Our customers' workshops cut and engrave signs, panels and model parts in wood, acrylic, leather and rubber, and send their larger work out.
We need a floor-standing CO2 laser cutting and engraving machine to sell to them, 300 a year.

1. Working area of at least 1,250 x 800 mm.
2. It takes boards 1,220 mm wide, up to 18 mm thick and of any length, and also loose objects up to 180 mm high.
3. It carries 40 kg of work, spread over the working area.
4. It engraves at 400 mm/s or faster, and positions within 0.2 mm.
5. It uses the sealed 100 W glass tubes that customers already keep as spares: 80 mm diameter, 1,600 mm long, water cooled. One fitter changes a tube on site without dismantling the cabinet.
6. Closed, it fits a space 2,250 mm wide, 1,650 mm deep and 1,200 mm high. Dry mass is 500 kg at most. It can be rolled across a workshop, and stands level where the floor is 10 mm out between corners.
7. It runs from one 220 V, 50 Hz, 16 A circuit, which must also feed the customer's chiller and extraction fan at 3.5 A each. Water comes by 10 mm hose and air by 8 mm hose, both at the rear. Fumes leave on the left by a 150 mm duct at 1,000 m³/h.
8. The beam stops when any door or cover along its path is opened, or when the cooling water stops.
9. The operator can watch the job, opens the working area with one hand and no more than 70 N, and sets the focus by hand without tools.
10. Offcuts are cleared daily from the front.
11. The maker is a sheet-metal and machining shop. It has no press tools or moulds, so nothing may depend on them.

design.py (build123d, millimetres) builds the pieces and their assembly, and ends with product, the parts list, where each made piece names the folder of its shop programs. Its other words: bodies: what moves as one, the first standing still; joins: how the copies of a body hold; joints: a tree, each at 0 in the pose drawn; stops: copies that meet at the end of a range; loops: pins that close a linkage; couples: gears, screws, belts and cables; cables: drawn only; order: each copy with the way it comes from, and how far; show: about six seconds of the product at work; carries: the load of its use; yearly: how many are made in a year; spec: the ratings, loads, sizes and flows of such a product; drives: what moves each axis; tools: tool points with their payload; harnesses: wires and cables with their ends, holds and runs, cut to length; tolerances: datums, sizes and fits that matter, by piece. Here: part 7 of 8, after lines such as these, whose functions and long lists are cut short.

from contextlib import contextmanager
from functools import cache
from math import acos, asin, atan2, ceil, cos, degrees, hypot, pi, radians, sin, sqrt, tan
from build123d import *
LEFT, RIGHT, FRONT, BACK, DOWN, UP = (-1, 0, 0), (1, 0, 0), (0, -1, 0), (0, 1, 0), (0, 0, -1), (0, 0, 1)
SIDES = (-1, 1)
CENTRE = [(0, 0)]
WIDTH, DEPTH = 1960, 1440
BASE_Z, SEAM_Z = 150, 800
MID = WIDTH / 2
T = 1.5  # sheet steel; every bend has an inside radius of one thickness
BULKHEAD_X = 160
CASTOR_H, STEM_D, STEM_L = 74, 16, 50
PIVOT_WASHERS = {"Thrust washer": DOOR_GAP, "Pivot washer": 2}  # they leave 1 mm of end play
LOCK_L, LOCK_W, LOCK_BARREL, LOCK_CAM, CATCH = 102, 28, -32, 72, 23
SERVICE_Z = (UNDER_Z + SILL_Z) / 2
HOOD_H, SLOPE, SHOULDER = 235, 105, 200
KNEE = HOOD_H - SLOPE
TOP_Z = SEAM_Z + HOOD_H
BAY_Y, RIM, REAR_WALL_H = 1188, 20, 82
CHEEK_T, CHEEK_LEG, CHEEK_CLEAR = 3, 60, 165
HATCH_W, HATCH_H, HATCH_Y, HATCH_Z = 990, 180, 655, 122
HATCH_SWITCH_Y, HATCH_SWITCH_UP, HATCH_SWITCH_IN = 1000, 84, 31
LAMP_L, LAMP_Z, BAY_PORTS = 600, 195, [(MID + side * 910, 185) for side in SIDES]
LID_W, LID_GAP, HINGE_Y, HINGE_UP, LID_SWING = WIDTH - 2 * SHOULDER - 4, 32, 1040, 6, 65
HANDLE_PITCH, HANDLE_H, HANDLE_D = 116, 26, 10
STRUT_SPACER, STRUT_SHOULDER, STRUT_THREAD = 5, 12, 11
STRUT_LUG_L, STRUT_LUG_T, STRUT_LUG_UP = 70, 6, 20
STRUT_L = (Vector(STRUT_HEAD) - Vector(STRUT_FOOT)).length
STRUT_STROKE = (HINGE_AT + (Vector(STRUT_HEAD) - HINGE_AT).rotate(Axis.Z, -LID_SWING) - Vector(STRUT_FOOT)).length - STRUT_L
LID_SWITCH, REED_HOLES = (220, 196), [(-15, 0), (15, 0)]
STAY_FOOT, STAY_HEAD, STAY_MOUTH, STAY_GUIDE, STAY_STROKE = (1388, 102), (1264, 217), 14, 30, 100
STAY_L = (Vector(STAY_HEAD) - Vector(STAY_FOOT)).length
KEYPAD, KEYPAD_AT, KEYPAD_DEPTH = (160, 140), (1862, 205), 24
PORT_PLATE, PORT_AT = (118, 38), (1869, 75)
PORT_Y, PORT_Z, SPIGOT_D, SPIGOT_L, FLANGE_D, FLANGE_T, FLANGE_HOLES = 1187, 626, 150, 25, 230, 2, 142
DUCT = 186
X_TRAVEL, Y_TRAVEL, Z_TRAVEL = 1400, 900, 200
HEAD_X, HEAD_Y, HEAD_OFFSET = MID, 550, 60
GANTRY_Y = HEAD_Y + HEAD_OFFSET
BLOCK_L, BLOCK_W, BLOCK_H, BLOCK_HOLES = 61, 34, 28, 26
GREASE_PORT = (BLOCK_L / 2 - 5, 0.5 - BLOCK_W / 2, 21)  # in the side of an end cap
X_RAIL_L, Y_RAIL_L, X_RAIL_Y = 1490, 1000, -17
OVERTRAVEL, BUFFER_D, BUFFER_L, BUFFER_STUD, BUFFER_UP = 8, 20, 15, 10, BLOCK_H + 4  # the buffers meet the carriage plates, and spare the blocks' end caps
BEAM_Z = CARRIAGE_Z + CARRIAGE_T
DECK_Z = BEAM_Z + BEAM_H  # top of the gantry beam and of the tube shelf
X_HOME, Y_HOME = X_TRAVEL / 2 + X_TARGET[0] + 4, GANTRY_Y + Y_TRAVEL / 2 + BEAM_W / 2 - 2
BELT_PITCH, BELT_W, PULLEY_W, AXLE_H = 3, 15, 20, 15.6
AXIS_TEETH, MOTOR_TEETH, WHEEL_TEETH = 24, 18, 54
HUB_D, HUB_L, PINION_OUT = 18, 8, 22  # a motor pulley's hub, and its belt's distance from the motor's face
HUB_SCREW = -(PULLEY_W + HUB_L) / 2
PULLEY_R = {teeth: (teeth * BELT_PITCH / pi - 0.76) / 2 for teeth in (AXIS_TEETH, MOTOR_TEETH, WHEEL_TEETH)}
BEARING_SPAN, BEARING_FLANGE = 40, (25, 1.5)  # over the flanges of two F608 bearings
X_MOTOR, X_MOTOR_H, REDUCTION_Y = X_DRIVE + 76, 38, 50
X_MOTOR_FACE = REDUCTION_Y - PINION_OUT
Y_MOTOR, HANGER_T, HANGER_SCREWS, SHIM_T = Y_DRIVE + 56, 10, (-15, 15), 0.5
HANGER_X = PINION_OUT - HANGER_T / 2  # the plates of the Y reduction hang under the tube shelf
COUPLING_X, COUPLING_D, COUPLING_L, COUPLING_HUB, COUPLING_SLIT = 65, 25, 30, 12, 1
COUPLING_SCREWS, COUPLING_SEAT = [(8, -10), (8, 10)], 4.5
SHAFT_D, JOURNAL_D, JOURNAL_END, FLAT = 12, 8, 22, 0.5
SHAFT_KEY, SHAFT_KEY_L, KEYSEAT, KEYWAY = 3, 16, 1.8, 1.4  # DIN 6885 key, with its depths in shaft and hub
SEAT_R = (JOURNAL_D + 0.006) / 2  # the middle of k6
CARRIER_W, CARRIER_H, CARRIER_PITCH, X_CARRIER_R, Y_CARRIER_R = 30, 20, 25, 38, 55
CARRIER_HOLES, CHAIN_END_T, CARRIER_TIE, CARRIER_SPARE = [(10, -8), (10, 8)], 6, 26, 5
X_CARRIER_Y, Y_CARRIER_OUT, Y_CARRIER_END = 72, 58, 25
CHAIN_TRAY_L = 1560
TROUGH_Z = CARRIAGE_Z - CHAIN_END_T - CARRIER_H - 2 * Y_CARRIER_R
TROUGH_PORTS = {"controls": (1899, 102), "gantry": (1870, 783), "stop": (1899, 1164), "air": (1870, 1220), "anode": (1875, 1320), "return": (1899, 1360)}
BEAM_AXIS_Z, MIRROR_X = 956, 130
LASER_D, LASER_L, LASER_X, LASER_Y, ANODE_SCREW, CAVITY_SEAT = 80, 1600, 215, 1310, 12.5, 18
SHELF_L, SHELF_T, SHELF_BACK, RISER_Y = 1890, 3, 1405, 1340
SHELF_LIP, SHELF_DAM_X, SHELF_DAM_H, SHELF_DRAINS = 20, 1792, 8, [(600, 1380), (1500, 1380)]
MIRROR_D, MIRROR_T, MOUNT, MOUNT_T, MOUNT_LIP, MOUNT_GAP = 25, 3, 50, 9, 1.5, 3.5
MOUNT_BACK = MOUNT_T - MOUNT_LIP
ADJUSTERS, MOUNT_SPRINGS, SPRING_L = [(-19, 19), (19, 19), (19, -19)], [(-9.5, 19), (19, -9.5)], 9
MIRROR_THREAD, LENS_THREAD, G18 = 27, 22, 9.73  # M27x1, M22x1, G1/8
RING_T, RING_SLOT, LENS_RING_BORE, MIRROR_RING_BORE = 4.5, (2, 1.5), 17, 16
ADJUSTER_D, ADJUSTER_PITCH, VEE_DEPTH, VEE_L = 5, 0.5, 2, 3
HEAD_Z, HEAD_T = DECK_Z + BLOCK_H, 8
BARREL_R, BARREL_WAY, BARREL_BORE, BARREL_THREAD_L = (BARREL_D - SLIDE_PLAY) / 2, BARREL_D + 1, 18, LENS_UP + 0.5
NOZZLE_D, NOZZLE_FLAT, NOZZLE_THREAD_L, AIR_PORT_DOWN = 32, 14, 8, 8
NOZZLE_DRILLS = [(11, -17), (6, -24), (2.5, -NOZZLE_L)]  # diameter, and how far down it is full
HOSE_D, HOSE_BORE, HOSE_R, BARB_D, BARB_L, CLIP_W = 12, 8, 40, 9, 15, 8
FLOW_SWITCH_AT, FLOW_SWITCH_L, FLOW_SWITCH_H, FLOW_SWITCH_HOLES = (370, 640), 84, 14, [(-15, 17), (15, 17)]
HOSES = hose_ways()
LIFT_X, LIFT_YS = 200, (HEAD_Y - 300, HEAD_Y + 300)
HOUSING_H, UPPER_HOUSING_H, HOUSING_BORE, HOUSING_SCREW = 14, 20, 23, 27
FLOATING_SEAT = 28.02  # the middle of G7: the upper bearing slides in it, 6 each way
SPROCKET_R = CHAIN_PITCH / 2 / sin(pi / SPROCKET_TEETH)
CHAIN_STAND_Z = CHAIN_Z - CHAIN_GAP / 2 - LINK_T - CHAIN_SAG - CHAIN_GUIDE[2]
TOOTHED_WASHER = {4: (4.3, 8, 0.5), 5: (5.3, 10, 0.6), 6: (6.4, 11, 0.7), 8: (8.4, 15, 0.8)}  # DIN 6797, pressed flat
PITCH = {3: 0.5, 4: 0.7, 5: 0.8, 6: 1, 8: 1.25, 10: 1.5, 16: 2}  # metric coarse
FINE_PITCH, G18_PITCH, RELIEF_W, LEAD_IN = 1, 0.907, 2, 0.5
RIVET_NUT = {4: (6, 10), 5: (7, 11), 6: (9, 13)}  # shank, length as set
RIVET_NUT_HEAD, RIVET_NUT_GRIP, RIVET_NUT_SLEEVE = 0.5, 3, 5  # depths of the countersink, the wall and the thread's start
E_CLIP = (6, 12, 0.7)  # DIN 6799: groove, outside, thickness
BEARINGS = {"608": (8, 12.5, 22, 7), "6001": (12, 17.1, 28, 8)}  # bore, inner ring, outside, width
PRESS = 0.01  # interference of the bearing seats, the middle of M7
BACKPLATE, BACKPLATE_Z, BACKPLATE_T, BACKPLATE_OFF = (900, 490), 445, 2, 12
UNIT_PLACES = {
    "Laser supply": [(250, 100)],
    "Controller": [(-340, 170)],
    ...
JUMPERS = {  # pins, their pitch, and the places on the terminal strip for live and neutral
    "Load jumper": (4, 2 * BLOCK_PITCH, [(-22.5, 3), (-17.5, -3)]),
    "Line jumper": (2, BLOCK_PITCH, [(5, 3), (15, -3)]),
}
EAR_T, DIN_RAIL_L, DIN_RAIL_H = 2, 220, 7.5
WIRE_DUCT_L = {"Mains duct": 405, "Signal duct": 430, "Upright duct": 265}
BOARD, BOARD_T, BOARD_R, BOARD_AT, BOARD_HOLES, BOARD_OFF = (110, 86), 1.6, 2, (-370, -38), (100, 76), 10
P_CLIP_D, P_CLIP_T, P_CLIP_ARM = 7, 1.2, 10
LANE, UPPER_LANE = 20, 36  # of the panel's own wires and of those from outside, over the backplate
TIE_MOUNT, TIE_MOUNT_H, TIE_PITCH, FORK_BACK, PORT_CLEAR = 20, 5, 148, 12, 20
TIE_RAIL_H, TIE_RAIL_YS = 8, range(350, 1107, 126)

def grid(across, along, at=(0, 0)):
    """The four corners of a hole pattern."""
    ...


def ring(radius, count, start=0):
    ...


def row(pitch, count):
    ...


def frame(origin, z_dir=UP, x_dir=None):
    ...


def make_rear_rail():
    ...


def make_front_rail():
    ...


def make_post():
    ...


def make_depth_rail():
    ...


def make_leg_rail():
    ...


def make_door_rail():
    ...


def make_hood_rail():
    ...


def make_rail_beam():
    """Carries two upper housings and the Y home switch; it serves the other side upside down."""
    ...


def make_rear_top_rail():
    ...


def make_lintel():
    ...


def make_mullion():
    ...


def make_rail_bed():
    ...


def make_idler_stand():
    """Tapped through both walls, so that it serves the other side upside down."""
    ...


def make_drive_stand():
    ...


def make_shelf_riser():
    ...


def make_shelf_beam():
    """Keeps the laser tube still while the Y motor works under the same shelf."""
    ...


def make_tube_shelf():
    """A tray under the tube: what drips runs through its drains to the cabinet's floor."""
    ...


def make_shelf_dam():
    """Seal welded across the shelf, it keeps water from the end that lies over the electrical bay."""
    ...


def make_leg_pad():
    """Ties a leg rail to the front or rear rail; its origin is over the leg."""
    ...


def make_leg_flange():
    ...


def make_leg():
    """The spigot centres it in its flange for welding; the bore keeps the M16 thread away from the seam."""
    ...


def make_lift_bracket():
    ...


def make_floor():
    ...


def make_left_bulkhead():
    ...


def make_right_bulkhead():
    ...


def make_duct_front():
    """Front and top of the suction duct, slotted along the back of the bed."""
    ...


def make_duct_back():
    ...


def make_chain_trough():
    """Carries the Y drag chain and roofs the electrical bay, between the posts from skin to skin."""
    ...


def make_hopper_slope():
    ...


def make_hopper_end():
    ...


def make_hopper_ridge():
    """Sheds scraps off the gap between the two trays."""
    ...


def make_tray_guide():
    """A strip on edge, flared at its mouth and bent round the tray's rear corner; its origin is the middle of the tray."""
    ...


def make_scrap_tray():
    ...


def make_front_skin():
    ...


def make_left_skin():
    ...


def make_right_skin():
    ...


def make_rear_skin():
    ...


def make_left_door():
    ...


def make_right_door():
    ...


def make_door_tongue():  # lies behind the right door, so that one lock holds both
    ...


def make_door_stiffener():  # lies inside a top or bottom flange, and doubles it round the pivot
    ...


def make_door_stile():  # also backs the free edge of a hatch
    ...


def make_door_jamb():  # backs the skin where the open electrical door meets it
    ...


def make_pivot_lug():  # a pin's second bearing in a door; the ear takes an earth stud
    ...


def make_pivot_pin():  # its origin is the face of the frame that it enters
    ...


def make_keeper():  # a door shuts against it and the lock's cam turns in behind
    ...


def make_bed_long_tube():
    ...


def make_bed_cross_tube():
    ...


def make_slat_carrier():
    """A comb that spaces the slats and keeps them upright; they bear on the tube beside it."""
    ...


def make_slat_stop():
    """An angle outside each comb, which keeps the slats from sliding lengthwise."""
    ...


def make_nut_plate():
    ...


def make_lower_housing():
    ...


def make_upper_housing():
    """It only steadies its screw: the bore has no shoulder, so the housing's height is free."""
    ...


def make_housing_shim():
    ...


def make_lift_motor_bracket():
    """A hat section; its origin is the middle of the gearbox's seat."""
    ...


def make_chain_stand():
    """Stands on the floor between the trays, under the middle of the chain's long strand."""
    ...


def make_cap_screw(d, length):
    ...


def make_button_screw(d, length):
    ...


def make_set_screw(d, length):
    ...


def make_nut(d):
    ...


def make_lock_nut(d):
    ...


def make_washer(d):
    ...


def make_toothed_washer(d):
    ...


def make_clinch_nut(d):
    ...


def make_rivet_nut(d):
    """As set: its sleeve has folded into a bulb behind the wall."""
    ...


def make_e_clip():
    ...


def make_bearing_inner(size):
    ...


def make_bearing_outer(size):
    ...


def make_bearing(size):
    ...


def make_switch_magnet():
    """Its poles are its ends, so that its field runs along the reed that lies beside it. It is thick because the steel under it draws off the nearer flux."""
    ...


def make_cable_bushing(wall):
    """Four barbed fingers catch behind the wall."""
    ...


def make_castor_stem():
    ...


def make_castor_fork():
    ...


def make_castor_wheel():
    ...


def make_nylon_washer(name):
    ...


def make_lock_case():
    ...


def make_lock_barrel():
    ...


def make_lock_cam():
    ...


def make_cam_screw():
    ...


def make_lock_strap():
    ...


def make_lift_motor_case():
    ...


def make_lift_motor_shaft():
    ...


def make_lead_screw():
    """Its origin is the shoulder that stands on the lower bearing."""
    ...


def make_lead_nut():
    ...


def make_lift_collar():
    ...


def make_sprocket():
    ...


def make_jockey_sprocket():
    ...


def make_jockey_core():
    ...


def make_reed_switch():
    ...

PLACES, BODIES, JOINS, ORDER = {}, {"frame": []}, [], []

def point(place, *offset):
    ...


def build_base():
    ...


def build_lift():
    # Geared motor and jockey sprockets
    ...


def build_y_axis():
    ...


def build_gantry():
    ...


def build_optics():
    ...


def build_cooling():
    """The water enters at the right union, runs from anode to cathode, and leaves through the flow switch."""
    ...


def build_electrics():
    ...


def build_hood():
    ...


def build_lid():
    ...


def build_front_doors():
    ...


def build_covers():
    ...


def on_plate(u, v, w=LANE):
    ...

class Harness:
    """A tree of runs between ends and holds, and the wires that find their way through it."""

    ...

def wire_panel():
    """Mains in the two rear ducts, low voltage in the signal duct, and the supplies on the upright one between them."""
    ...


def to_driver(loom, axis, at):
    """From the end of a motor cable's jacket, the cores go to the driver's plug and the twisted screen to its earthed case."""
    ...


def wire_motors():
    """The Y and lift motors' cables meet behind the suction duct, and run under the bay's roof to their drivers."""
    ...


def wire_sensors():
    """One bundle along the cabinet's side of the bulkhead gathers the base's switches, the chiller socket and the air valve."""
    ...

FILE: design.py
def wire_gantry():
    """X motor, X home switch, pointer and air through the Y chain; pointer and air on through the X chain."""
    loom, (x, y), signal = Harness("Gantry"), TROUGH_PORTS["gantry"], UNIT_PLACES["Signal duct"][0][1]
    y_fixed, y_moving = loom.drag_chain("Y", Y_TRAVEL, Y_CARRIER_R, 12)
    x_fixed, x_moving = loom.drag_chain("X", X_TRAVEL, X_CARRIER_R, 9)

    # In the bay
    riser = loom.tie("supply front", (x, TROUGH_Z - 60), UP, 10)
    loom.run(riser, (x, y, TROUGH_Z), loom.tie("trough side", (y - 38, TROUGH_Z + 46), FRONT, 10), y_fixed)
    loom.run(riser, to_driver(loom, "x", (x + 20, y - 55, TROUGH_Z - 108)))
    mouth = loom.tie("supply front", (on_plate(0, 0, UPPER_LANE)[0], BACKPLATE_Z + signal + 35), DOWN, 6)
    home, pointer = loom.end("x home input", "Controller-1", "x home"), loom.plug("J2")
    fork = loom.hold(on_plate(UNIT_PLACES["Controller"][0][0] + 25, signal, UPPER_LANE), FRONT)
    loom.run(riser, mouth)
    loom.dress(mouth, loom.before(mouth, 35), fork, **{"in": "Signal duct-1"})
    for end in (home, pointer):
        loom.run(fork, loom.before(end, 25) + (6, 0, 0), end)
    air = TROUGH_PORTS["air"]
    loom.run(loom.end("valve", "Air valve-1", "out"), (*air, TROUGH_Z), (air[0] - 7, air[1] - 35, TROUGH_Z + 30), *loom.ties("trough", (x - 21, air[1] - 110), (x - 21, y + 45), 6),
             loom.tie("trough", (x - 21, y - 35), FRONT, 6), y_fixed)

    # On the gantry
    side = loom.tie("x motor", (GANTRY_Y + X_MOTOR_FACE - 16, DECK_Z + X_MOTOR_H), BACK, 9)
    loom.run(y_moving, loom.before(y_moving, -36) + (1, 0, 14), loom.tie("bracket", (GANTRY_Y + 102, DECK_Z - 18), UP, 10), side, loom.end("x motor", "X motor case-1"))
    beam = loom.tie("beam", (MID + X_HOME + 85, BEAM_Z + 14), RIGHT)
    loom.run(loom.end("x home", "Proximity switch-4"), beam, (X_MOTOR + 28, GANTRY_Y - 35, DECK_Z + 6), side)
    lane, tray_end = GANTRY_Y + X_CARRIER_Y + 5, MID + (CHAIN_TRAY_L - TIE_MOUNT) / 2
    arch = loom.tie("bracket inside", (GANTRY_Y + 95, DECK_Z - 22), UP, 9)  # it lifts the hose over the rear end stop
    loom.run(y_moving, loom.before(y_moving, -31) + (-10, 0, 13), arch, loom.before(arch, 30) + (-36, -8, 0), *loom.ties("tray", (tray_end - 12, lane), (MID + 140, lane), 9), x_fixed)

    # On the head; the loops of the hose and of the pointer's lead allow for focusing
    head = loom.tie("head", (HEAD_X + 40, GANTRY_Y - 41), FRONT, 9)
    loom.run(x_moving, (HEAD_X + 44, GANTRY_Y + 35, BEAM_AXIS_Z - 6), head)
    loom.run(head, (HEAD_X + 38, HEAD_Y - 45, HEAD_Z - 25), loom.end("nozzle", "Air elbow-1"), slack=45)
    block = loom.tie("head block", (HEAD_X - 13, HEAD_Z + HEAD_T + 11), LEFT)
    loom.run(head, (HEAD_X + 30, HEAD_Y - 25, HEAD_Z + 19), block)
    loom.run(block, (HEAD_X - 70, HEAD_Y - 30, HEAD_Z + 10), (HEAD_X - 88, HEAD_Y - 15, HEAD_Z - 20), loom.end("pointer", "Red pointer-1"), slack=10)
    loom.cable("sensor", "x home", home, "+24V GND X_HOME", 0.02)
    loom.pairs("J2", pointer=0.03)
    loom.cable("air", "valve", "nozzle")
    loom.lay()


def wire_supplies():
    """The tube's lead and its return each hang clear of all other wires; a short hose feeds the air valve."""
    lead, port = Harness("Anode lead"), TROUGH_PORTS["anode"]
    lead.run(lead.end("supply", "Laser supply-1", "anode"), (*port, TROUGH_Z), (*port, DECK_Z), lead.end("anode", "Tube end-2", "end"))
    lead.cable("anode", "supply", "anode", "ANODE", 0.03)
    lead.lay()
    x, y = TROUGH_PORTS["return"]
    supply = TUBE_RETURN.end("supply", "Laser supply-1", "cathode")
    TUBE_RETURN.run(supply, (x - 10, y - 60, BACKPLATE_Z + 85), (x, y, TROUGH_Z), TUBE_RETURN.tie("trough side", (y, TROUGH_Z + 58), UP, 6, "riser"))
    TUBE_RETURN.lay()
    hose = Harness("Air feed")
    hose.run(hose.end("union", "Air union-1"), hose.end("valve", "Air valve-1", "in"))
    hose.cable("air", "union", "valve")
    hose.lay()


def wire_cathode():
    """Along the tube bay to the meter, on ties of its own 45 under the hatch switch's cable."""
    lead, height = Harness("Cathode lead"), SEAM_Z + BAY_PORTS[0][1] - 55
    ties = lead.ties("tube wall", (LASER_X + 100, height), (SHELF_DAM_X, height), 6)
    lead.run(*ties, lead.end("meter", "Milliammeter-1", "in"))
    lead.lay()
    return lead, ties[0]


def connect_tube(lead, first_tie):
    """With the hood on, the cathode is joined to the meter, and the meter to the supply."""
    x, y = TROUGH_PORTS["return"]
    lead.run(lead.end("cathode", "Tube end-1", "side"), first_tie)
    lead.cable("cathode", "cathode", "meter", "CATHODE", 0.03)
    lead.lay()
    TUBE_RETURN.run("riser", (x, y, DECK_Z), (x - 2, y - 38, DECK_Z + 34), (x - 4, y - 85, DECK_Z + 29), TUBE_RETURN.end("meter", "Milliammeter-1", "out"))
    TUBE_RETURN.cable("cathode", "meter", "supply", "RETURN", 0.03)
    TUBE_RETURN.lay()


def wire_hood():
    """Along the right shoulder. Low voltage goes down at its front; the stop and the earth at its rear."""
    loom, ((left_lane, height), (lane, _)) = Harness("Hood"), BAY_PORTS
    spine = [loom.tie("keypad", (lane, KEYPAD_AT[1] + 8), BACK, 11), *(loom.hold((lane, y, TOP_Z - T - TIE_RAIL_H - 6), BACK, tie="Tie rail-1") for y in TIE_RAIL_YS)]
    front_y, rear_y = (HATCH_Y + side * (HATCH_W / 2 + 21) for side in SIDES)
    front, rear = loom.tie("hood side", (front_y, SEAM_Z + 150), DOWN, 11), loom.tie("hood side", (rear_y, SEAM_Z + 140), DOWN, 7)
    loom.run(*spine, cover="spiral")
    loom.run(spine[0], (lane + 18, 172, TOP_Z - 48), front, loom.tie("hood side", (front_y, SEAM_Z + 84), DOWN, 11, "front drop"))
    loom.run(spine[-1], rear, loom.tie("hood side", (rear_y, SEAM_Z + 80), DOWN, 7, "rear drop"), cover="spiral")
    loom.run(loom.earth("hood"), rear)

    # Controls
    loom.run(loom.end("stop", "Stop contact-1", "bottom"), (lane + 2, 150, TOP_Z - 35), spine[0], cover="sleeve")
    loom.run(loom.end("keypad", "Keypad-1"), front)
    across = loom.ties("shoulder", (WIDTH - SHOULDER + 55, SLOPE + 18), (WIDTH - 70, SLOPE + 18))
    cheek = loom.tie("cheek", (LID_SWITCH[0] - 55, SEAM_Z + CHEEK_CLEAR + 25), (0, -1, 1))
    loom.run(loom.end("lid", "Reed switch-3"), (WIDTH - SHOULDER + 2, LID_SWITCH[0] - 18, SEAM_Z + CHEEK_CLEAR - 6), cheek, *across, front)
    fascia = loom.tie("hood side", (85, SEAM_Z + PORT_AT[1] - 12), BACK, 8, "fascia")
    loom.run(loom.end("key", "Contact block-2", "bottom"), loom.tie("hood front", (PORT_AT[0] + 15, SEAM_Z + KNEE - 15), RIGHT), fascia)
    for number, name in enumerate(("stick", "computer"), 1):
        loom.run(loom.end(name, f"USB socket-{number}"), fascia)

    # Lamp and tube bay
    lamp = loom.ties("lamp wall", (MID + LAMP_L / 2 + 30, SEAM_Z + 145), (WIDTH - SHOULDER + 40, SEAM_Z + 145))
    loom.run(loom.end("lamp", "Work lamp-1"), *lamp, loom.tie("lamp wall", (lane - 45, SEAM_Z + height), UP), spine[-1])
    port = loom.hold((lane, BAY_Y, SEAM_Z + height), BACK)
    wall = loom.ties("tube wall", (LASER_X + 70, SEAM_Z + height - 10), (lane - 70, SEAM_Z + height - 10))
    loom.run(*wall, port, spine[-1])
    corner = loom.tie("hood rear", (WIDTH - 90, SEAM_Z + 45), RIGHT)
    loom.run(loom.end("cover", "Reed switch-4"), corner, *loom.ties("hood side", (DEPTH - 70, SEAM_Z + 70), (BAY_Y + 105, SEAM_Z + 138)), (lane + 20, BAY_Y + 50, SEAM_Z + 168), port)

    # Hatches; the left one's cable crosses the machine in the tube bay, above the beam
    left, right = loom.end("left_hatch", "Reed switch-5"), loom.end("right_hatch", "Reed switch-6")
    loom.run(left, loom.before(left, 16) + (12, 14, 0), loom.tie("left shoulder", (left_lane, BAY_Y - 80), BACK), (left_lane, BAY_Y, SEAM_Z + height),
             loom.tie("tube wall", (left_lane + 45, SEAM_Z + height), RIGHT), loom.tie("tube wall", (SHOULDER, SEAM_Z + height - 5), RIGHT), wall[0])
    loom.run(right, loom.before(right, 16) - (12, 14, 0), loom.tie("shoulder", (lane + 22, HATCH_SWITCH_Y - 80), FRONT), spine[-3])
    loom.lay()
    return loom


def connect_hood(loom):
    """Both drops pass outside the Y belt and go through the trough into the bay."""
    drops = {}
    for port, across, starts in (("controls", 14, ("front drop", "fascia")), ("stop", 7, ("rear drop",))):
        x, y = TROUGH_PORTS[port]
        drops[port] = loom.tie("trough side", (y, TROUGH_Z + 58), DOWN, across)
        for start in starts:
            loom.run(start, (x + 9, y, SEAM_Z + 5), drops[port])
    below = loom.hold((*TROUGH_PORTS["controls"], TROUGH_Z - 15), DOWN)
    loom.run(drops["controls"], below)
    y, z = TROUGH_PORTS["controls"][1], BACKPLATE_Z + BOARD_AT[1]
    data = loom.tie("bay", (y + 59, TROUGH_Z - 61), BACK, 9)
    loom.run(below, data)
    for name in ("keypad", "computer", "stick"):
        loom.run(data, loom.end(f"{name} input", "Controller-1", name))
    loom.run(below, *loom.ties("bay", (y - 3, TROUGH_Z - 110), (y - 3, z + 50), 10), loom.tie("bay", (y + 42, z), BACK, 10), point(BAY_WALL, y + 97, z, 32), loom.plug("J5"), cover="spiral")

    upper = UNIT_PLACES["Mains duct"][0][1]
    tie = loom.tie("supply rear", (TROUGH_PORTS["stop"][0] - 2, BACKPLATE_Z + 100), DOWN, 7)
    loom.run(drops["stop"], (*TROUGH_PORTS["stop"], TROUGH_Z), loom.tie("supply rear", (TROUGH_PORTS["stop"][0] - 2, TROUGH_Z - 55), DOWN, 7), tie, cover="spiral")
    loom.dress(tie, loom.before(loom.earth("base"), 25) + (8, 0, 0), "base earth")
    strip = loom.end("strip", "Terminal strip-1", "stop top")
    mouth = loom.hold(on_plate(BACKPLATE[0] / 2 - 35, upper, UPPER_LANE), FRONT)
    loom.dress(tie, loom.before(tie, 100) + (0, 25, 0), loom.before(mouth, -40), mouth, cover="sleeve")
    loom.dress(mouth, on_plate(loom.before(strip, 0).Y - DEPTH / 2, upper, UPPER_LANE), strip, **{"in": "Mains duct-1"})
    loom.lay()

    loom.pairs("J5", lamp=0.35, key=0.04, lid=0.04, left_hatch=0.04, right_hatch=0.04, cover=0.04)
    loom.cable("keypad", "keypad", "keypad input", "+5V GND TX RX", 0.4)
    for name in ("computer", "stick"):
        loom.cable("USB", name, f"{name} input", amps=0.5)
    loom.wires("L3 STOP", "stop", "strip.2", 1.0, 0.05)
    loom.wires("PE", "hood earth", "base earth", 2.5, 0)


# The machine


def rear_face(x, z):
    return frame((x, DEPTH, z), BACK, LEFT)


def slope_face(x):
    return frame((x, SLOPE / 2, TOP_Z - SLOPE / 2), (0, -1, 1), RIGHT)


def strut_seat(side, at):
    return frame((MID + side * (LID_W / 2 - STRUT_LUG_T), at[0], SEAM_Z + at[1]), (-side, 0, 0), BACK)


PORT = frame((0, PORT_Y, PORT_Z), LEFT, FRONT)
FLOW_SWITCH = frame((FLOW_SWITCH_AT[0], PORT_Y + DUCT / 2, FLOW_SWITCH_AT[1]), BACK, LEFT)
CHAIN_STAND = Pos(MID, LIFT_YS[0] - SPROCKET_R, CHAIN_STAND_Z)
SERVICE_DOOR = frame((WIDTH, DEPTH / 2, SERVICE_Z), RIGHT, BACK)
BAY_WALL = frame((WIDTH - BULKHEAD_X, 0, 0), RIGHT, BACK)
PLATE = BAY_WALL * Pos(DEPTH / 2, BACKPLATE_Z, BACKPLATE_OFF + BACKPLATE_T - T)
PANEL, TUBE_RETURN = Harness("Panel"), Harness("Tube return")

for build in (build_base, build_front_doors, build_lift, build_y_axis, build_gantry, build_optics, build_cooling, build_electrics,
              wire_panel, wire_motors, wire_sensors, wire_gantry, wire_supplies, build_hood, build_lid, build_covers):
    build()


# Materials, finishes and bought parts

BLACK, RED, ANODISED = "#161616 paint", "#ee1c30 paint", "black anodised aluminium"
MADE = {
    ("mild steel S235", BLACK): [
        "Front rail", "Rear rail", "Post", "Depth rail", "Leg rail", "Door rail", "Hood rail", "Rail beam", "Rear top rail", "Lintel", "Mullion", "Rail bed", "Idler stand", "Drive stand",
        "Shelf riser", "Shelf beam", "Tube shelf", "Leg pad", "Leg flange", "Leg", "Lift bracket", "Cheek", "Bridge tube", "Hood sole", "Hatch jamb", "Door jamb", "Keeper", "Strut boss", "Lid rest",
        "Cover lug", "Switch bracket", "Bed long tube", "Bed cross tube", "Nut plate", "Lift motor bracket", "Chain stand", "X motor bracket", "Tube foot", "Sensor plate", "Limit slide", "Shelf dam", "Stay lug", "Tie rail"],
    ("steel DC01", BLACK): [
        "Floor", "Left bulkhead", "Right bulkhead", "Duct front", "Duct back", "Chain trough", "Hopper slope", "Hopper end", "Hopper ridge", "Tray guide", "Scrap tray",
        "Front skin", "Left skin", "Right skin", "Rear skin", "Port flange", "Port spigot", "Left hood side", "Right hood side", "Left shoulder", "Right shoulder",
        "Hinge bridge", "Bay bulkhead", "Hood rear wall", "Window retainer", "Slat carrier", "Chain bracket", "Cable bracket", "Slat stop"],
    ("steel DC01", RED): ["Left door", "Right door", "Door tongue", "Electrical door", "Rear panel", "Pass-through cover", "Hatch", "Tube cover", "Lid skin", "Lid baffle"],
    ("mild steel S235", RED): ["Door stiffener", "Door stile", "Electrical door stile", "Pivot lug", "Cover rib", "Lid rib", "Strut lug", "Lid front tube", "Lid hinge tube", "Lid middle tube"],
    ("galvanised steel DX51D", "zinc steel"): ["Backplate", "Housing shim"],
    ("steel C45", "blackened steel"): ["Jackshaft", "Jackshaft spacer", "Cross shaft", "Countershaft"],
    ("alloy steel 42CrMo4", "blackened steel"): ["Pivot pin"],
    ("aluminium 5052-H32", ANODISED): ["Chain tray"],
    ("aluminium 5052-H32", "#45454b paint"): ["Port plate"],
    ("aluminium 6063-T6", ANODISED): ["Gantry beam", "Slat"],
    ("aluminium 6063-T6", "aluminium"): ["Edge bar"],
    ("aluminium 6061-T6", ANODISED): [
        "Y carriage plate", "End stop", "Belt clamp", "Pulley block", "Idler fork", "Tension block", "Y motor plate", "Head plate", "Head block", "Barrel holder", "Lens barrel", "Lens ring",
        "Nozzle", "Pointer collar", "Pointer holder", "Y bearing plate", "Mirror plate", "Mirror ring", "Mirror upright", "Mirror base"],
    ("aluminium 6061-T6", "aluminium"): ["Lower housing", "Upper housing"],
    ("phenolic laminate", "#d9d5c8 plastic"): ["Tube saddle", "Tube cap"],
    ("acetal (POM)", "white plastic"): ["Chain guide"],
    ("rubber EPDM", "black rubber"): ["Tube liner"],
    ("foam", "black rubber"): ["Tube cushion"],
    ("acrylic", "#b9b0ba clear"): ["Window"],
    ("acrylic", "#f2b68e plastic"): ["Focus gauge"],
    ("FR4", "green plastic"): ["Interlock board"],
}


def thread(male, d, pitch, start, end):
    return {"male": male, "d": d, "pitch": pitch, "from": list(start), "to": list(end)}


def male(d, pitch, start, end):
    return [thread(True, d, pitch, (0, 0, start), (0, 0, end))]


def tapped(d, pitch, start, end, spots=CENTRE):
    return [thread(False, d, pitch, (*spot, start), (*spot, end)) for spot in spots]


def radial(d, pitch, outside, inside, heights=(0,)):
    return [thread(False, d, pitch, (outside, 0, z), (inside, 0, z)) for z in heights]


def quartered(d, outside, insides, z=0):
    """Two radial tapped holes, a quarter turn apart."""
    return [thread(False, d, PITCH[d], (u * outside, v * outside, z), (u * inside, v * inside, z)) for (u, v), inside in zip(((1, 0), (0, 1)), insides)]


def keyed_pulley(teeth, grams):
    threads = quartered(4, round(PULLEY_R[teeth] - 1), (JOURNAL_D / 2 + KEYWAY, JOURNAL_D / 2))
    return bought(f"timing pulley HTD 3M {teeth} teeth, bore {JOURNAL_D} with keyway {SHAFT_KEY} x {KEYWAY}", "aluminium", "aluminium", grams, threads)


def bought(name, finish, material, grams, threads=None):
    return {"bought": name, "finish": finish, "material": material, "grams": grams, **({"threads": threads} if threads else {})}


def cut_hose(corners):
    length = FilletPolyline(*corners, radius=HOSE_R).length
    return {**bought(f"silicone hose {HOSE_D} x {HOSE_BORE}, {length:.0f} long", "#e8e8e0 rubber", "silicone", round(0.075 * length)), "tube": HOSE_D}


CASTOR = "swivel castor 50 mm with tread brake and stem M16x50, 300 kg"
LOCK = "flush cam lock 102 x 28 with key"
HINGE = "die-cast butt hinge 50 x 60"
GAS_SPRING = f"gas spring 600 N, {STRUT_L + STRUT_STROKE:.0f} long, with eyes 8"
COVER_STAY = f"gas spring 200 N, {STAY_L + STAY_STROKE:.0f} long, stroke {STAY_STROKE}, end damped, with eyes 8"
X_GUIDE, Y_GUIDE = (f"profile rail size 15 x {length} with square block" for length in (X_RAIL_L, Y_RAIL_L))
X_CARRIER, Y_CARRIER = (f"drag chain 16 x 24, R{radius}, with end brackets" for radius in (X_CARRIER_R, Y_CARRIER_R))
X_STEPPER = "stepper motor NEMA 23 x 56, 1.2 N m, 3 A"
Y_STEPPER = "stepper motor NEMA 23 x 76, 2.2 N m, 3 A"
LIFT_STEPPER = "stepper motor NEMA 23 x 76, 2.2 N m, 3 A, with planetary gearbox 5:1"
FLANGED_BEARING = "flanged ball bearing F608ZZ, 8 x 22 x 7"
IDLER = "idler pulley HTD 3M 24 teeth on ball bearings"
JOCKEY = "idler sprocket 08B 14 teeth on a ball bearing"
LEAD_SCREW = "lead screw Tr20x4 with flange nut, ends machined, journals 12 k6"
LASER = "sealed CO2 laser tube 100 W, 80 x 1600, water cooled"
EMERGENCY_STOP = "emergency stop 22 mm, latching, twist to release"
KEY_SWITCH = "key switch 22 mm, two positions"
START_BUTTON = "push button 22 mm, spring return"
ISOLATOR = "lockable main switch 22 mm, 2 poles, 250 V 20 A"
MOTOR_SUPPLY, CONTROL_SUPPLY = "power supply 220 V to 36 V 350 W", "power supply 220 V to 24 V 100 W"
MAINS_FILTER = "mains filter 250 V 10 A with touch-safe terminals"
BLOCK_THREADS = tapped(4, 0.7, BLOCK_H, BLOCK_H - 6, grid(BLOCK_HOLES, BLOCK_HOLES)) + [thread(False, 4, 0.7, GREASE_PORT, Vector(GREASE_PORT) + (0, 6, 0))]
NECK_THREAD = male(22, 1, 0, -16)
STANDARDS = {"Cap screw": "ISO4762", "Hex screw": "ISO4017", "Button screw": "ISO7380", "Countersunk screw": "ISO10642", "Set screw": "ISO4026", "Nut": "ISO4032", "Lock nut": "ISO7040",
             "Washer": "ISO7089", "Clinch nut": "CLINCH", "Standoff": "STANDOFF", "Stud": "STUD"}
PATCH = " with thread lock patch"  # dry nylon, DIN 267-28: it can be set again, and harms no plastic

PIECES = {
    **{piece: {"folder": piece.lower().replace(" ", "_").replace("-", "_"), "material": material, "finish": finish} for (material, finish), pieces in MADE.items() for piece in pieces},
    **{f"{kind} {size}": {"bought": f"{STANDARDS[kind]} {size}{PATCH if kind.endswith('screw') else ''}", "finish": "blackened steel"}
       for kind, _, size in (piece.rpartition(" ") for piece in PLACES) if kind in STANDARDS and size[1:2].isdigit()},
    **{f"Lock nut M{d}": {"bought": f"ISO10511 M{d}", "finish": "blackened steel"} for d in (3, 4)},
    **{f"Rivet nut M{d}": {**bought(f"knurled steel rivet nut M{d}, small countersunk head", "zinc steel", "steel", grams, tapped(d, PITCH[d], -RIVET_NUT_SLEEVE, -RIVET_NUT[d][1])), "set": True}
       for d, grams in ((4, 1.2), (5, 1.7), (6, 3.2))},
    **{name: {"bought": "BEARING 6001"} for name in ("Bearing 6001", "Bearing 6001 inner ring", "Bearing 6001 outer ring")},
    "Bearing 608 outer ring": bought(FLANGED_BEARING, "steel", "steel", 9),
    "Bearing 608 inner ring": bought(FLANGED_BEARING, "steel", "steel", 4),
    "Window stud": {"bought": "STUD M4x15", "finish": RED},
    "Earth screw": {"bought": "STUD M6x20"},
    "Earth stud": {"bought": "STUD M4x12"},
    "Clamp stud": {"bought": "STUD M4x12"},
    **{f"Toothed washer M{d}": bought(f"toothed lock washer DIN 6797 A{TOOTHED_WASHER[d][0]}", "blackened steel", "spring steel", grams) for d, grams in ((4, 0.1), (5, 0.2), (6, 0.3), (8, 0.6))},
    "Rubber pad": {"bought": "FOOT 10x3"},
    "Switch magnet": bought("actuator magnet matched to the reed switch, N35 block 30 x 10 x 8, magnetised along its 30 mm length", "chrome", "neodymium", 18),
    **{name: bought(f"snap-in cable bushing 25 mm for {wall} mm sheet", "black plastic", "PA6", 2) for name, wall in (("Cable bushing", T), ("Trough bushing", 2), ("Shelf bushing", SHELF_T))},
    "Cable clamp": bought(f"nylon P-clip {P_CLIP_D} mm", "white plastic", "PA6", 1),
    "Tie mount": bought("self-adhesive cable tie mount 20 x 20", "black plastic", "PA6", 1),
    "Castor stem": bought(CASTOR, "zinc steel", "steel", 150, male(STEM_D, PITCH[STEM_D], CASTOR_H, CASTOR_H + STEM_L)),
    "Castor fork": bought(CASTOR, "blackened steel", "steel", 205),
    "Castor wheel": bought(CASTOR, "#8e1c26 plastic", "PA6", 85),
    "Pivot clip": {"bought": f"DIN6799 {E_CLIP[0]}"},
    **{name: bought(f"nylon spacer washer 8.2 x 14 x {thickness}", "black plastic", "PA6", 0.3) for name, thickness in PIVOT_WASHERS.items()},
    "Lock case": bought(LOCK, "chrome", "zinc", 110, tapped(4, 0.7, -16, -7, [(15, 0)])),
    "Lock barrel": bought(LOCK, "chrome", "zinc", 30, tapped(4, 0.7, -CATCH - 2.5, -CATCH + 7)),
    "Lock cam": bought("lock cam 72 long, square hole 8", "zinc steel", "steel", 30),
    "Lock strap": bought("fixing strap for a flush lock", "zinc steel", "steel", 20),
    "Cam screw": bought(f"flanged cam screw M4x8{PATCH}", "zinc steel", "steel", 2, male(4, 0.7, 0, -8)),
    "Hinge fixed leaf": bought(HINGE, "black paint", "zinc", 60),
    "Hinge lid leaf": bought(HINGE, "black paint", "zinc", 50),
    **dict.fromkeys(("Lid handle", "Cover handle"), bought("bow handle 116 mm, M5", "chrome", "steel", 90, tapped(5, 0.8, 0, 8, [(x, 0) for x in row(HANDLE_PITCH, 2)]))),
    "Strut pin": bought(f"shoulder screw ISO 7379, 8 x {STRUT_SHOULDER}, M6{PATCH}", "blackened steel", "steel", 12, male(6, 1, 0, -STRUT_THREAD)),
    "Strut spacer": bought(f"hardened steel spacer 6.1 x 16 x {STRUT_SPACER}", "blackened steel", "steel", 7),
    "Gas spring rod": bought(GAS_SPRING, "chrome", "steel", 70),
    "Gas spring tube": bought(GAS_SPRING, "black paint", "steel", 200),
    "Cover stay rod": bought(COVER_STAY, "chrome", "steel", 40),
    "Cover stay tube": bought(COVER_STAY, "black paint", "steel", 85),
    "X rail": bought(X_GUIDE, "steel", "steel", 2230),
    "X rail block": bought(X_GUIDE, "steel", "steel", 180, BLOCK_THREADS),
    "Y rail": bought(Y_GUIDE, "steel", "steel", 1540),
    "Y rail block": bought(Y_GUIDE, "steel", "steel", 180, BLOCK_THREADS),
    "Rail buffer": bought(f"rubber buffer {BUFFER_D} x {BUFFER_L}, 55 Shore A, bonded to a steel stud M6x{BUFFER_STUD}{PATCH}", "black rubber", "rubber", 12, male(6, 1, 0, -BUFFER_STUD)),
    "Grease nipple": bought("grease nipple M4", "brass", "brass", 1, male(4, 0.7, 0, -4)),
    "X motor case": bought(X_STEPPER, "black paint", "steel", 670),
    "X motor shaft": bought(X_STEPPER, "steel", "steel", 30),
    "Y motor case": bought(Y_STEPPER, "black paint", "steel", 1035),
    "Y motor shaft": bought(Y_STEPPER, "steel", "steel", 45),
    "Lift motor case": bought(LIFT_STEPPER, "black paint", "steel", 1875, tapped(5, 0.8, 0, -10, ring(26, 4, 45))),
    "Lift motor shaft": bought(LIFT_STEPPER, "steel", "steel", 75),
    "Drive pulley": keyed_pulley(AXIS_TEETH, 20),
    "Motor pulley": bought(f"timing pulley HTD 3M {MOTOR_TEETH} teeth with hub, bore 8", "brass", "brass", 42, quartered(4, HUB_D / 2, (JOURNAL_D / 2, JOURNAL_D / 2), HUB_SCREW)),

    "Reduction pulley": keyed_pulley(WHEEL_TEETH, 105),
    "Parallel key": bought(f"parallel key DIN 6885 A {SHAFT_KEY} x {SHAFT_KEY} x {SHAFT_KEY_L}", "steel", "steel", 1),
    "Idler pulley": bought(IDLER, "aluminium", "aluminium", 20),
    "Idler core": bought(IDLER, "steel", "steel", 8),
    "X belt": bought("timing belt HTD 3M, 15 wide, steel cord, 3200 long", "black rubber", "rubber PU", 110),
    "Y belt": bought("timing belt HTD 3M, 15 wide, steel cord, 2358 long", "black rubber", "rubber PU", 80),
    "Reduction belt": bought("timing belt HTD 270-3M, 15 wide", "black rubber", "rubber", 11),
    "Y reduction belt": bought("timing belt HTD 225-3M, 15 wide", "black rubber", "rubber", 9),
    "Shim ring": bought(f"shim ring {JOURNAL_D} x {SHAFT_D} x {SHIM_T}", "steel", "steel", 0.3),
    "Shaft coupling": bought(f"backlash-free jaw coupling {COUPLING_D} x {COUPLING_L} with clamp hubs, bores {JOURNAL_D}, 5 N m", "aluminium", "aluminium", 32,
                             [thread(False, 4, PITCH[4], (-COUPLING_SLIT / 2, *spot), (-8, *spot)) for spot in COUPLING_SCREWS]),
    "X drag chain": bought(X_CARRIER, "black plastic", "PA6", 270),
    "X chain end": bought(X_CARRIER, "black plastic", "PA6", 9, tapped(4, 0.7, CHAIN_END_T, 0, CARRIER_HOLES)),
    "Y drag chain": bought(Y_CARRIER, "black plastic", "PA6", 210),
    "Y chain end": bought(Y_CARRIER, "black plastic", "PA6", 9, tapped(4, 0.7, CHAIN_END_T, 0, CARRIER_HOLES)),
    "Lead screw": bought(LEAD_SCREW, "steel", "steel", 1100),
    "Lead nut": bought(LEAD_SCREW, "brass", "bronze", 220),
    "Lift collar": bought("shaft collar 20 x 32 x 14, DIN 705", "blackened steel", "steel", 50, radial(6, 1, 16, 10)),
    "Sprocket": bought("sprocket 08B 14 teeth, bore 14", "blackened steel", "steel", 190, radial(6, 1, 16, 7, (12,))),
    "Jockey sprocket": bought(JOCKEY, "blackened steel", "steel", 110),
    "Jockey core": bought(JOCKEY, "steel", "steel", 60),
    "Lift chain": bought("roller chain 08B-1", "blackened steel", "steel", 3400),
    "Laser tube": bought(LASER, "clear", "glass", 2900),
    "Tube end": bought(LASER, "stainless steel", "stainless steel", 200),
    "Output coupler": bought(LASER, "#e8b020 clear", "glass", 4),
    "Rear reflector": bought(LASER, "gold", "glass", 2),
    "Anode cap": bought("silicone high-voltage cap 44 mm, 40 kV", "#c8281e plastic", "silicone", 35),
    "Mirror": bought("molybdenum mirror 25 x 3", "chrome", "molybdenum", 15),
    "Lens": bought("zinc selenide lens 20 mm, focal length 63.5", "#e8b020 clear", "glass", 4),
    "Mirror adjuster": bought("knurled adjusting screw M5x0.5 x 20, ball end", "brass", "brass", 8, male(ADJUSTER_D, ADJUSTER_PITCH, 20, ADJUSTER_D / 2)),
    "Adjuster locknut": bought("knurled lock nut M5x0.5", "brass", "brass", 2, tapped(5, 0.5, 0, 3)),
    "Mirror spring": bought("compression spring 0.7 x 5 x 12 free", "steel", "spring steel", 0.25),
    "Thumbscrew": bought("knurled thumb screw M4x10", "brass", "brass", 9, male(4, 0.7, 10, 0)),
    "Air elbow": bought("push-in elbow G1/8 for 6 mm hose", "black plastic", "brass", 12, male(G18, G18_PITCH, 0, -5)),
    "Red pointer": bought("red diode pointer 12 x 35, 5 V 1 mW", "brass", "brass", 15),
    "Water union": bought("bulkhead hose union 10 mm, M16x1", "brass", "brass", 45, male(16, 1, 0, -12)),
    "Air union": bought("bulkhead push-in union 8 to 6, M16x1", "chrome", "brass", 35, male(16, 1, 0, -24)),
    "Signal socket": bought("chiller signal socket, 3 pins, M16x1", "chrome", "zinc", 12, male(16, 1, 0, -14)),
    "Panel nut": bought("panel nut M16x1", "chrome", "brass", 4, tapped(16, 1, 0, 4)),
    "Flow switch": bought("water flow switch, 9 mm barbs, 24 V", "white plastic", "PP", 45),
    **{name: cut_hose(corners) for name, corners in HOSES.items()},
    "Hose clip": {**bought("spring band hose clip 12 mm", "stainless steel", "stainless steel", 2), "flexible": True},
    "Keypad": bought("controller keypad with display, 5 V 2 W", "#d6d4d8 plastic", "ABS", 320),
    "Stop legend": bought("emergency stop legend ring 60 mm", "#f2cf1d plastic", "ABS", 4),
    "Stop collar": bought(EMERGENCY_STOP, "black plastic", "PA6", 12, NECK_THREAD),
    "Stop button": bought(EMERGENCY_STOP, "#c8161e plastic", "PA6", 12),
    "Key collar": bought(KEY_SWITCH, "chrome", "zinc", 25, NECK_THREAD),
    "Key barrel": bought(KEY_SWITCH, "chrome", "zinc", 20),
    "Isolator plate": bought(ISOLATOR, "#f2cf1d plastic", "PA6", 25, NECK_THREAD),
    "Isolator knob": bought(ISOLATOR, "#c8161e plastic", "PA6", 20),
    "Contact block": bought("contact block for a 22 mm switch, normally open, 250 V 6 A", "dark grey plastic", "PA6", 30, tapped(22, 1, 0, 16)),
    "Stop contact": bought("contact block for a 22 mm switch, normally closed, positive opening, 250 V 6 A", "#c8161e plastic", "PA6", 30, tapped(22, 1, 0, 16)),
    "Isolator body": bought("switch-disconnector body for 22 mm fixing, 2 poles, 250 V 20 A AC-23", "dark grey plastic", "PA6", 70, tapped(22, 1, 0, 16)),
    "Start collar": bought(START_BUTTON, "black plastic", "PA6", 12, NECK_THREAD),
    "Start button": bought(START_BUTTON, "green plastic", "PA6", 4),
    "Fan guard": bought("wire finger guard for a 120 mm fan", "chrome", "steel", 35),
    "USB socket": bought("snap-in USB panel socket", "#2c2c30 plastic", "ABS", 8),
    "Milliammeter": bought("panel meter 48, 0 to 50 mA", "white plastic", "ABS", 60),
    "Mains inlet": bought("snap-in mains inlet C20, 250 V 16 A", "black plastic", "PA6", 20),
    "Accessory socket": bought("snap-in mains outlet 250 V 10 A", "black plastic", "PA6", 14),
    "Proximity switch": bought("inductive home and limit switch 18 x 18, 24 V, 5 mm", "#e8861e plastic", "PBT", 25),
    "Reed switch": bought("magnetic door interlock switch 24 V, pull-in 3 mT at most", "white plastic", "ABS", 8),
    "Work lamp": bought("LED bar lamp 24 V 8 W", "white plastic", "PC", 140),
    "Fan": bought("fan 120 x 25, 220 V 15 W", "black plastic", "PBT", 300),
    "Inlet filter": bought("snap-in filter grille 150 x 150 with mat", "black plastic", "ABS", 110),
    "Laser supply": bought("laser power supply 220 V 900 W, 40 kV, 38 mA", "black paint", "aluminium", 4800),
    "Controller": bought("laser motion controller, 4 axes, 24 V 20 W", "#d8d4c4 paint", "steel", 650),
    "Stepper driver": bought("stepper driver 20 to 50 V, 4.2 A", "#22262c paint", "aluminium", 280),
    "Motor supply": bought(MOTOR_SUPPLY, "aluminium", "aluminium", 730),
    "Motor supply terminals": bought(MOTOR_SUPPLY, "black plastic", "PA6", 30),
    "Control supply": bought(CONTROL_SUPPLY, "aluminium", "aluminium", 395),
    "Control supply terminals": bought(CONTROL_SUPPLY, "black plastic", "PA6", 25),
    "Mains filter": bought(MAINS_FILTER, "zinc steel", "steel", 160),
    "Mains filter terminals": bought(MAINS_FILTER, "grey plastic", "PA6", 10),
    "Air valve": bought("solenoid air valve 2/2, 24 V 5 W, push-in 6", "dark grey plastic", "aluminium", 160),
    **{duct: bought(f"slotted wire duct 30 x 45 x {length}", "#7f93bd plastic", "PVC", length // 5) for duct, length in WIRE_DUCT_L.items()},
    **{f"{duct} cover": bought(f"cover for wire duct 30 x {length}", "#7f93bd plastic", "PVC", length // 14) for duct, length in WIRE_DUCT_L.items()},
    "DIN rail": bought(f"top-hat rail 35 x 7.5 x {DIN_RAIL_L}", "zinc steel", "steel", 80),
    "Circuit breaker": bought("circuit breaker 1 pole and neutral, C10", "white plastic", "PA6", 120),
    "Socket breaker": bought("residual current circuit breaker 1 pole and neutral, C10, 30 mA", "white plastic", "PA6", 200),
    "Contactor": bought("contactor 12 A with an auxiliary make contact, coil 220 V", "grey plastic", "PA6", 330),
    "Terminal strip": bought("rail terminal blocks 2.5 mm2, 16 ways", "grey plastic", "PA6", 120),
    **{name: bought(f"insulated plug-in bridge, {pins} pins at {pitch} mm, 24 A", "#c8281e plastic", "PA6", pins) for name, (pins, pitch, _) in JUMPERS.items()},
    "Earth bar": bought("earth bar, 10 ways", "brass", "brass", 70),
}

BEARING_SEATS = {  # the band about the size as drawn, and a point on each seat
    "Lower housing": ("JS7", [[(BEARINGS["6001"][2] - PRESS) / 2, 0, -4]]),
    "Upper housing": ("JS7", [[FLOATING_SEAT / 2, 0, UPPER_HOUSING_H / 2]]),
    "Pulley block": ("JS7", [[(BEARINGS["608"][2] - PRESS) / 2, side * (BEARING_SPAN / 2 - 5), AXLE_H] for side in SIDES]),
    **dict.fromkeys(("Jackshaft", "Cross shaft"), ("js6", [[-SEAT_R, 0, 5 - BEARING_SPAN / 2]])),
    "Countershaft": ("js6", [[-SEAT_R, 0, HANGER_X]]),
    "Y bearing plate": ("JS7", [[(BEARINGS["608"][2] - PRESS) / 2, 0, HANGER_T / 2]]),
}

# Threads between made pieces
PIECES["Mirror plate"]["threads"] = tapped(MIRROR_THREAD, FINE_PITCH, MOUNT_BACK, MIRROR_T - 0.5) + tapped(ADJUSTER_D, ADJUSTER_PITCH, MOUNT_BACK, -MOUNT_LIP, ADJUSTERS)
PIECES["Mirror ring"]["threads"] = male(MIRROR_THREAD, FINE_PITCH, RING_T, 0)
PIECES["Lens barrel"]["threads"] = tapped(LENS_THREAD, FINE_PITCH, 0, BARREL_THREAD_L - RELIEF_W)
PIECES["Lens ring"]["threads"] = male(LENS_THREAD, FINE_PITCH, RING_T, 0)
PIECES["Nozzle"]["threads"] = male(LENS_THREAD, FINE_PITCH, RELIEF_W, NOZZLE_THREAD_L) + radial(G18, G18_PITCH, NOZZLE_FLAT, NOZZLE_DRILLS[0][0] / 2, (-AIR_PORT_DOWN,))

if __name__ == "__main__":
    assembly = Compound(children=[
        *[place * make_front_rail() for place in PLACES["Front rail"]],  # Front rail
        *[place * make_depth_rail() for place in PLACES["Depth rail"]],  # Depth rail
        *[place * make_leg_rail() for place in PLACES["Leg rail"]],  # Leg rail
        *[place * make_door_rail() for place in PLACES["Door rail"]],  # Door rail
        *[place * make_rear_rail() for place in PLACES["Rear rail"]],  # Rear rail
        *[place * make_leg_pad() for place in PLACES["Leg pad"]],  # Leg pad
        *[place * make_lift_bracket() for place in PLACES["Lift bracket"]],  # Lift bracket
        *[place * make_floor() for place in PLACES["Floor"]],  # Floor
        *[place * make_clinch_nut(6) for place in PLACES["Clinch nut M6"]],  # Clinch nut M6
        *[place * make_tray_guide() for place in PLACES["Tray guide"]],  # Tray guide
        *[place * make_chain_stand() for place in PLACES["Chain stand"]],  # Chain stand
        *[place * make_hopper_end() for place in PLACES["Hopper end"]],  # Hopper end
        *[place * make_hopper_slope() for place in PLACES["Hopper slope"]],  # Hopper slope
        *[place * make_hopper_ridge() for place in PLACES["Hopper ridge"]],  # Hopper ridge
        *[place * make_post() for place in PLACES["Post"]],  # Post
        *[place * make_left_bulkhead() for place in PLACES["Left bulkhead"]],  # Left bulkhead
        *[place * make_right_bulkhead() for place in PLACES["Right bulkhead"]],  # Right bulkhead
        *[place * make_duct_back() for place in PLACES["Duct back"]],  # Duct back
        *[place * make_duct_front() for place in PLACES["Duct front"]],  # Duct front
        *[place * make_rail_beam() for place in PLACES["Rail beam"]],  # Rail beam
        *[place * make_hood_rail() for place in PLACES["Hood rail"]],  # Hood rail
        *[place * make_lintel() for place in PLACES["Lintel"]],  # Lintel
        *[place * make_rear_top_rail() for place in PLACES["Rear top rail"]],  # Rear top rail
        *[place * make_mullion() for place in PLACES["Mullion"]],  # Mullion
        *[place * make_chain_trough() for place in PLACES["Chain trough"]],  # Chain trough
        *[place * make_keeper() for place in PLACES["Keeper"]],  # Keeper
        *[place * make_door_jamb() for place in PLACES["Door jamb"]],  # Door jamb
        *[place * make_idler_stand() for place in PLACES["Idler stand"]],  # Idler stand
        *[place * make_drive_stand() for place in PLACES["Drive stand"]],  # Drive stand
        *[place * make_rail_bed() for place in PLACES["Rail bed"]],  # Rail bed
        *[place * make_shelf_riser() for place in PLACES["Shelf riser"]],  # Shelf riser
        *[place * make_shelf_beam() for place in PLACES["Shelf beam"]],  # Shelf beam
        *[place * make_tube_shelf() for place in PLACES["Tube shelf"]],  # Tube shelf
        *[place * make_shelf_dam() for place in PLACES["Shelf dam"]],  # Shelf dam
        *[place * make_left_skin() for place in PLACES["Left skin"]],  # Left skin
        *[place * make_clinch_nut(4) for place in PLACES["Clinch nut M4"]],  # Clinch nut M4
        *[place * make_clinch_nut(5) for place in PLACES["Clinch nut M5"]],  # Clinch nut M5
        *[place * make_rivet_nut(4) for place in PLACES["Rivet nut M4"]],  # Rivet nut M4
        *[place * make_rivet_nut(5) for place in PLACES["Rivet nut M5"]],  # Rivet nut M5
        *[place * make_rivet_nut(6) for place in PLACES["Rivet nut M6"]],  # Rivet nut M6
        *[place * make_right_skin() for place in PLACES["Right skin"]],  # Right skin
        *[place * make_front_skin() for place in PLACES["Front skin"]],  # Front skin
        *[place * make_rear_skin() for place in PLACES["Rear skin"]],  # Rear skin
        *[place * make_leg_flange() for place in PLACES["Leg flange"]],  # Leg flange
        *[place * make_leg() for place in PLACES["Leg"]],  # Leg
        *[place * make_toothed_washer(8) for place in PLACES["Toothed washer M8"]],  # Toothed washer M8
        *[place * make_cap_screw(8, 16) for place in PLACES["Cap screw M8x16"]],  # Cap screw M8x16
        *[place * make_nut(16) for place in PLACES["Nut M16"]],  # Nut M16
        *[place * make_castor_stem() for place in PLACES["Castor stem"]],  # Castor stem
        *[place * make_castor_fork() for place in PLACES["Castor fork"]],  # Castor fork
        *[place * make_castor_wheel() for place in PLACES["Castor wheel"]],  # Castor wheel
        *[place * make_button_screw(6, 10) for place in PLACES["Button screw M6x10"]],  # Button screw M6x10
        *[place * make_cable_bushing(T) for place in PLACES["Cable bushing"]],  # Cable bushing
        *[place * make_cable_bushing(2) for place in PLACES["Trough bushing"]],  # Trough bushing
        *[place * make_cable_bushing(SHELF_T) for place in PLACES["Shelf bushing"]],  # Shelf bushing
        *[place * make_reed_switch() for place in PLACES["Reed switch"]],  # Reed switch
        *[place * make_cap_screw(3, 6) for place in PLACES["Cap screw M3x6"]],  # Cap screw M3x6
        *[place * make_scrap_tray() for place in PLACES["Scrap tray"]],  # Scrap tray
        *[place * make_left_door() for place in PLACES["Left door"]],  # Left door
        *[place * make_door_tongue() for place in PLACES["Door tongue"]],  # Door tongue
        *[place * make_door_stiffener() for place in PLACES["Door stiffener"]],  # Door stiffener
        *[place * make_door_stile() for place in PLACES["Door stile"]],  # Door stile
        *[place * make_pivot_lug() for place in PLACES["Pivot lug"]],  # Pivot lug
        *[place * make_nylon_washer("Thrust washer") for place in PLACES["Thrust washer"]],  # Thrust washer
        *[place * make_nylon_washer("Pivot washer") for place in PLACES["Pivot washer"]],  # Pivot washer
        *[place * make_pivot_pin() for place in PLACES["Pivot pin"]],  # Pivot pin
        *[place * make_e_clip() for place in PLACES["Pivot clip"]],  # Pivot clip
        *[place * make_right_door() for place in PLACES["Right door"]],  # Right door
        *[place * make_switch_magnet() for place in PLACES["Switch magnet"]],  # Switch magnet
        *[place * make_lock_case() for place in PLACES["Lock case"]],  # Lock case
        *[place * make_lock_barrel() for place in PLACES["Lock barrel"]],  # Lock barrel
        *[place * make_lock_strap() for place in PLACES["Lock strap"]],  # Lock strap
        *[place * make_button_screw(4, 8) for place in PLACES["Button screw M4x8"]],  # Button screw M4x8
        *[place * make_lock_cam() for place in PLACES["Lock cam"]],  # Lock cam
        *[place * make_cam_screw() for place in PLACES["Cam screw"]],  # Cam screw
        *[place * make_bearing("6001") for place in PLACES["Bearing 6001"]],  # Bearing 6001
        *[place * make_lower_housing() for place in PLACES["Lower housing"]],  # Lower housing
        *[place * make_cap_screw(6, 25) for place in PLACES["Cap screw M6x25"]],  # Cap screw M6x25
        *[place * make_bearing_outer("6001") for place in PLACES["Bearing 6001 outer ring"]],  # Bearing 6001 outer ring
        *[place * make_bearing_inner("6001") for place in PLACES["Bearing 6001 inner ring"]],  # Bearing 6001 inner ring
        *[place * make_lift_motor_bracket() for place in PLACES["Lift motor bracket"]],  # Lift motor bracket
        *[place * make_lift_motor_case() for place in PLACES["Lift motor case"]],  # Lift motor case
        *[place * make_lift_motor_shaft() for place in PLACES["Lift motor shaft"]],  # Lift motor shaft
        *[place * make_cap_screw(5, 12) for place in PLACES["Cap screw M5x12"]],  # Cap screw M5x12
        *[place * make_sprocket() for place in PLACES["Sprocket"]],  # Sprocket
        *[place * make_set_screw(6, 8) for place in PLACES["Set screw M6x8"]],  # Set screw M6x8
        *[place * make_jockey_core() for place in PLACES["Jockey core"]],  # Jockey core
        *[place * make_jockey_sprocket() for place in PLACES["Jockey sprocket"]],  # Jockey sprocket
        *[place * make_cap_screw(10, 50) for place in PLACES["Cap screw M10x50"]],  # Cap screw M10x50
        *[place * make_washer(10) for place in PLACES["Washer M10"]],  # Washer M10
        *[place * make_lock_nut(10) for place in PLACES["Lock nut M10"]],  # Lock nut M10
        *[place * make_bed_long_tube() for place in PLACES["Bed long tube"]],  # Bed long tube
        *[place * make_bed_cross_tube() for place in PLACES["Bed cross tube"]],  # Bed cross tube
        *[place * make_slat_carrier() for place in PLACES["Slat carrier"]],  # Slat carrier
        *[place * make_slat_stop() for place in PLACES["Slat stop"]],  # Slat stop
        *[place * make_nut_plate() for place in PLACES["Nut plate"]],  # Nut plate
        *[place * make_lead_screw() for place in PLACES["Lead screw"]],  # Lead screw
        *[place * make_lead_nut() for place in PLACES["Lead nut"]],  # Lead nut
        *[place * make_cap_screw(5, 16) for place in PLACES["Cap screw M5x16"]],  # Cap screw M5x16
        *[place * make_lift_collar() for place in PLACES["Lift collar"]],  # Lift collar
        *[place * make_set_screw(6, 6) for place in PLACES["Set screw M6x6"]],  # Set screw M6x6
        *[place * make_upper_housing() for place in PLACES["Upper housing"]],  # Upper housing
        *[place * make_housing_shim() for place in PLACES["Housing shim"]],  # Housing shim
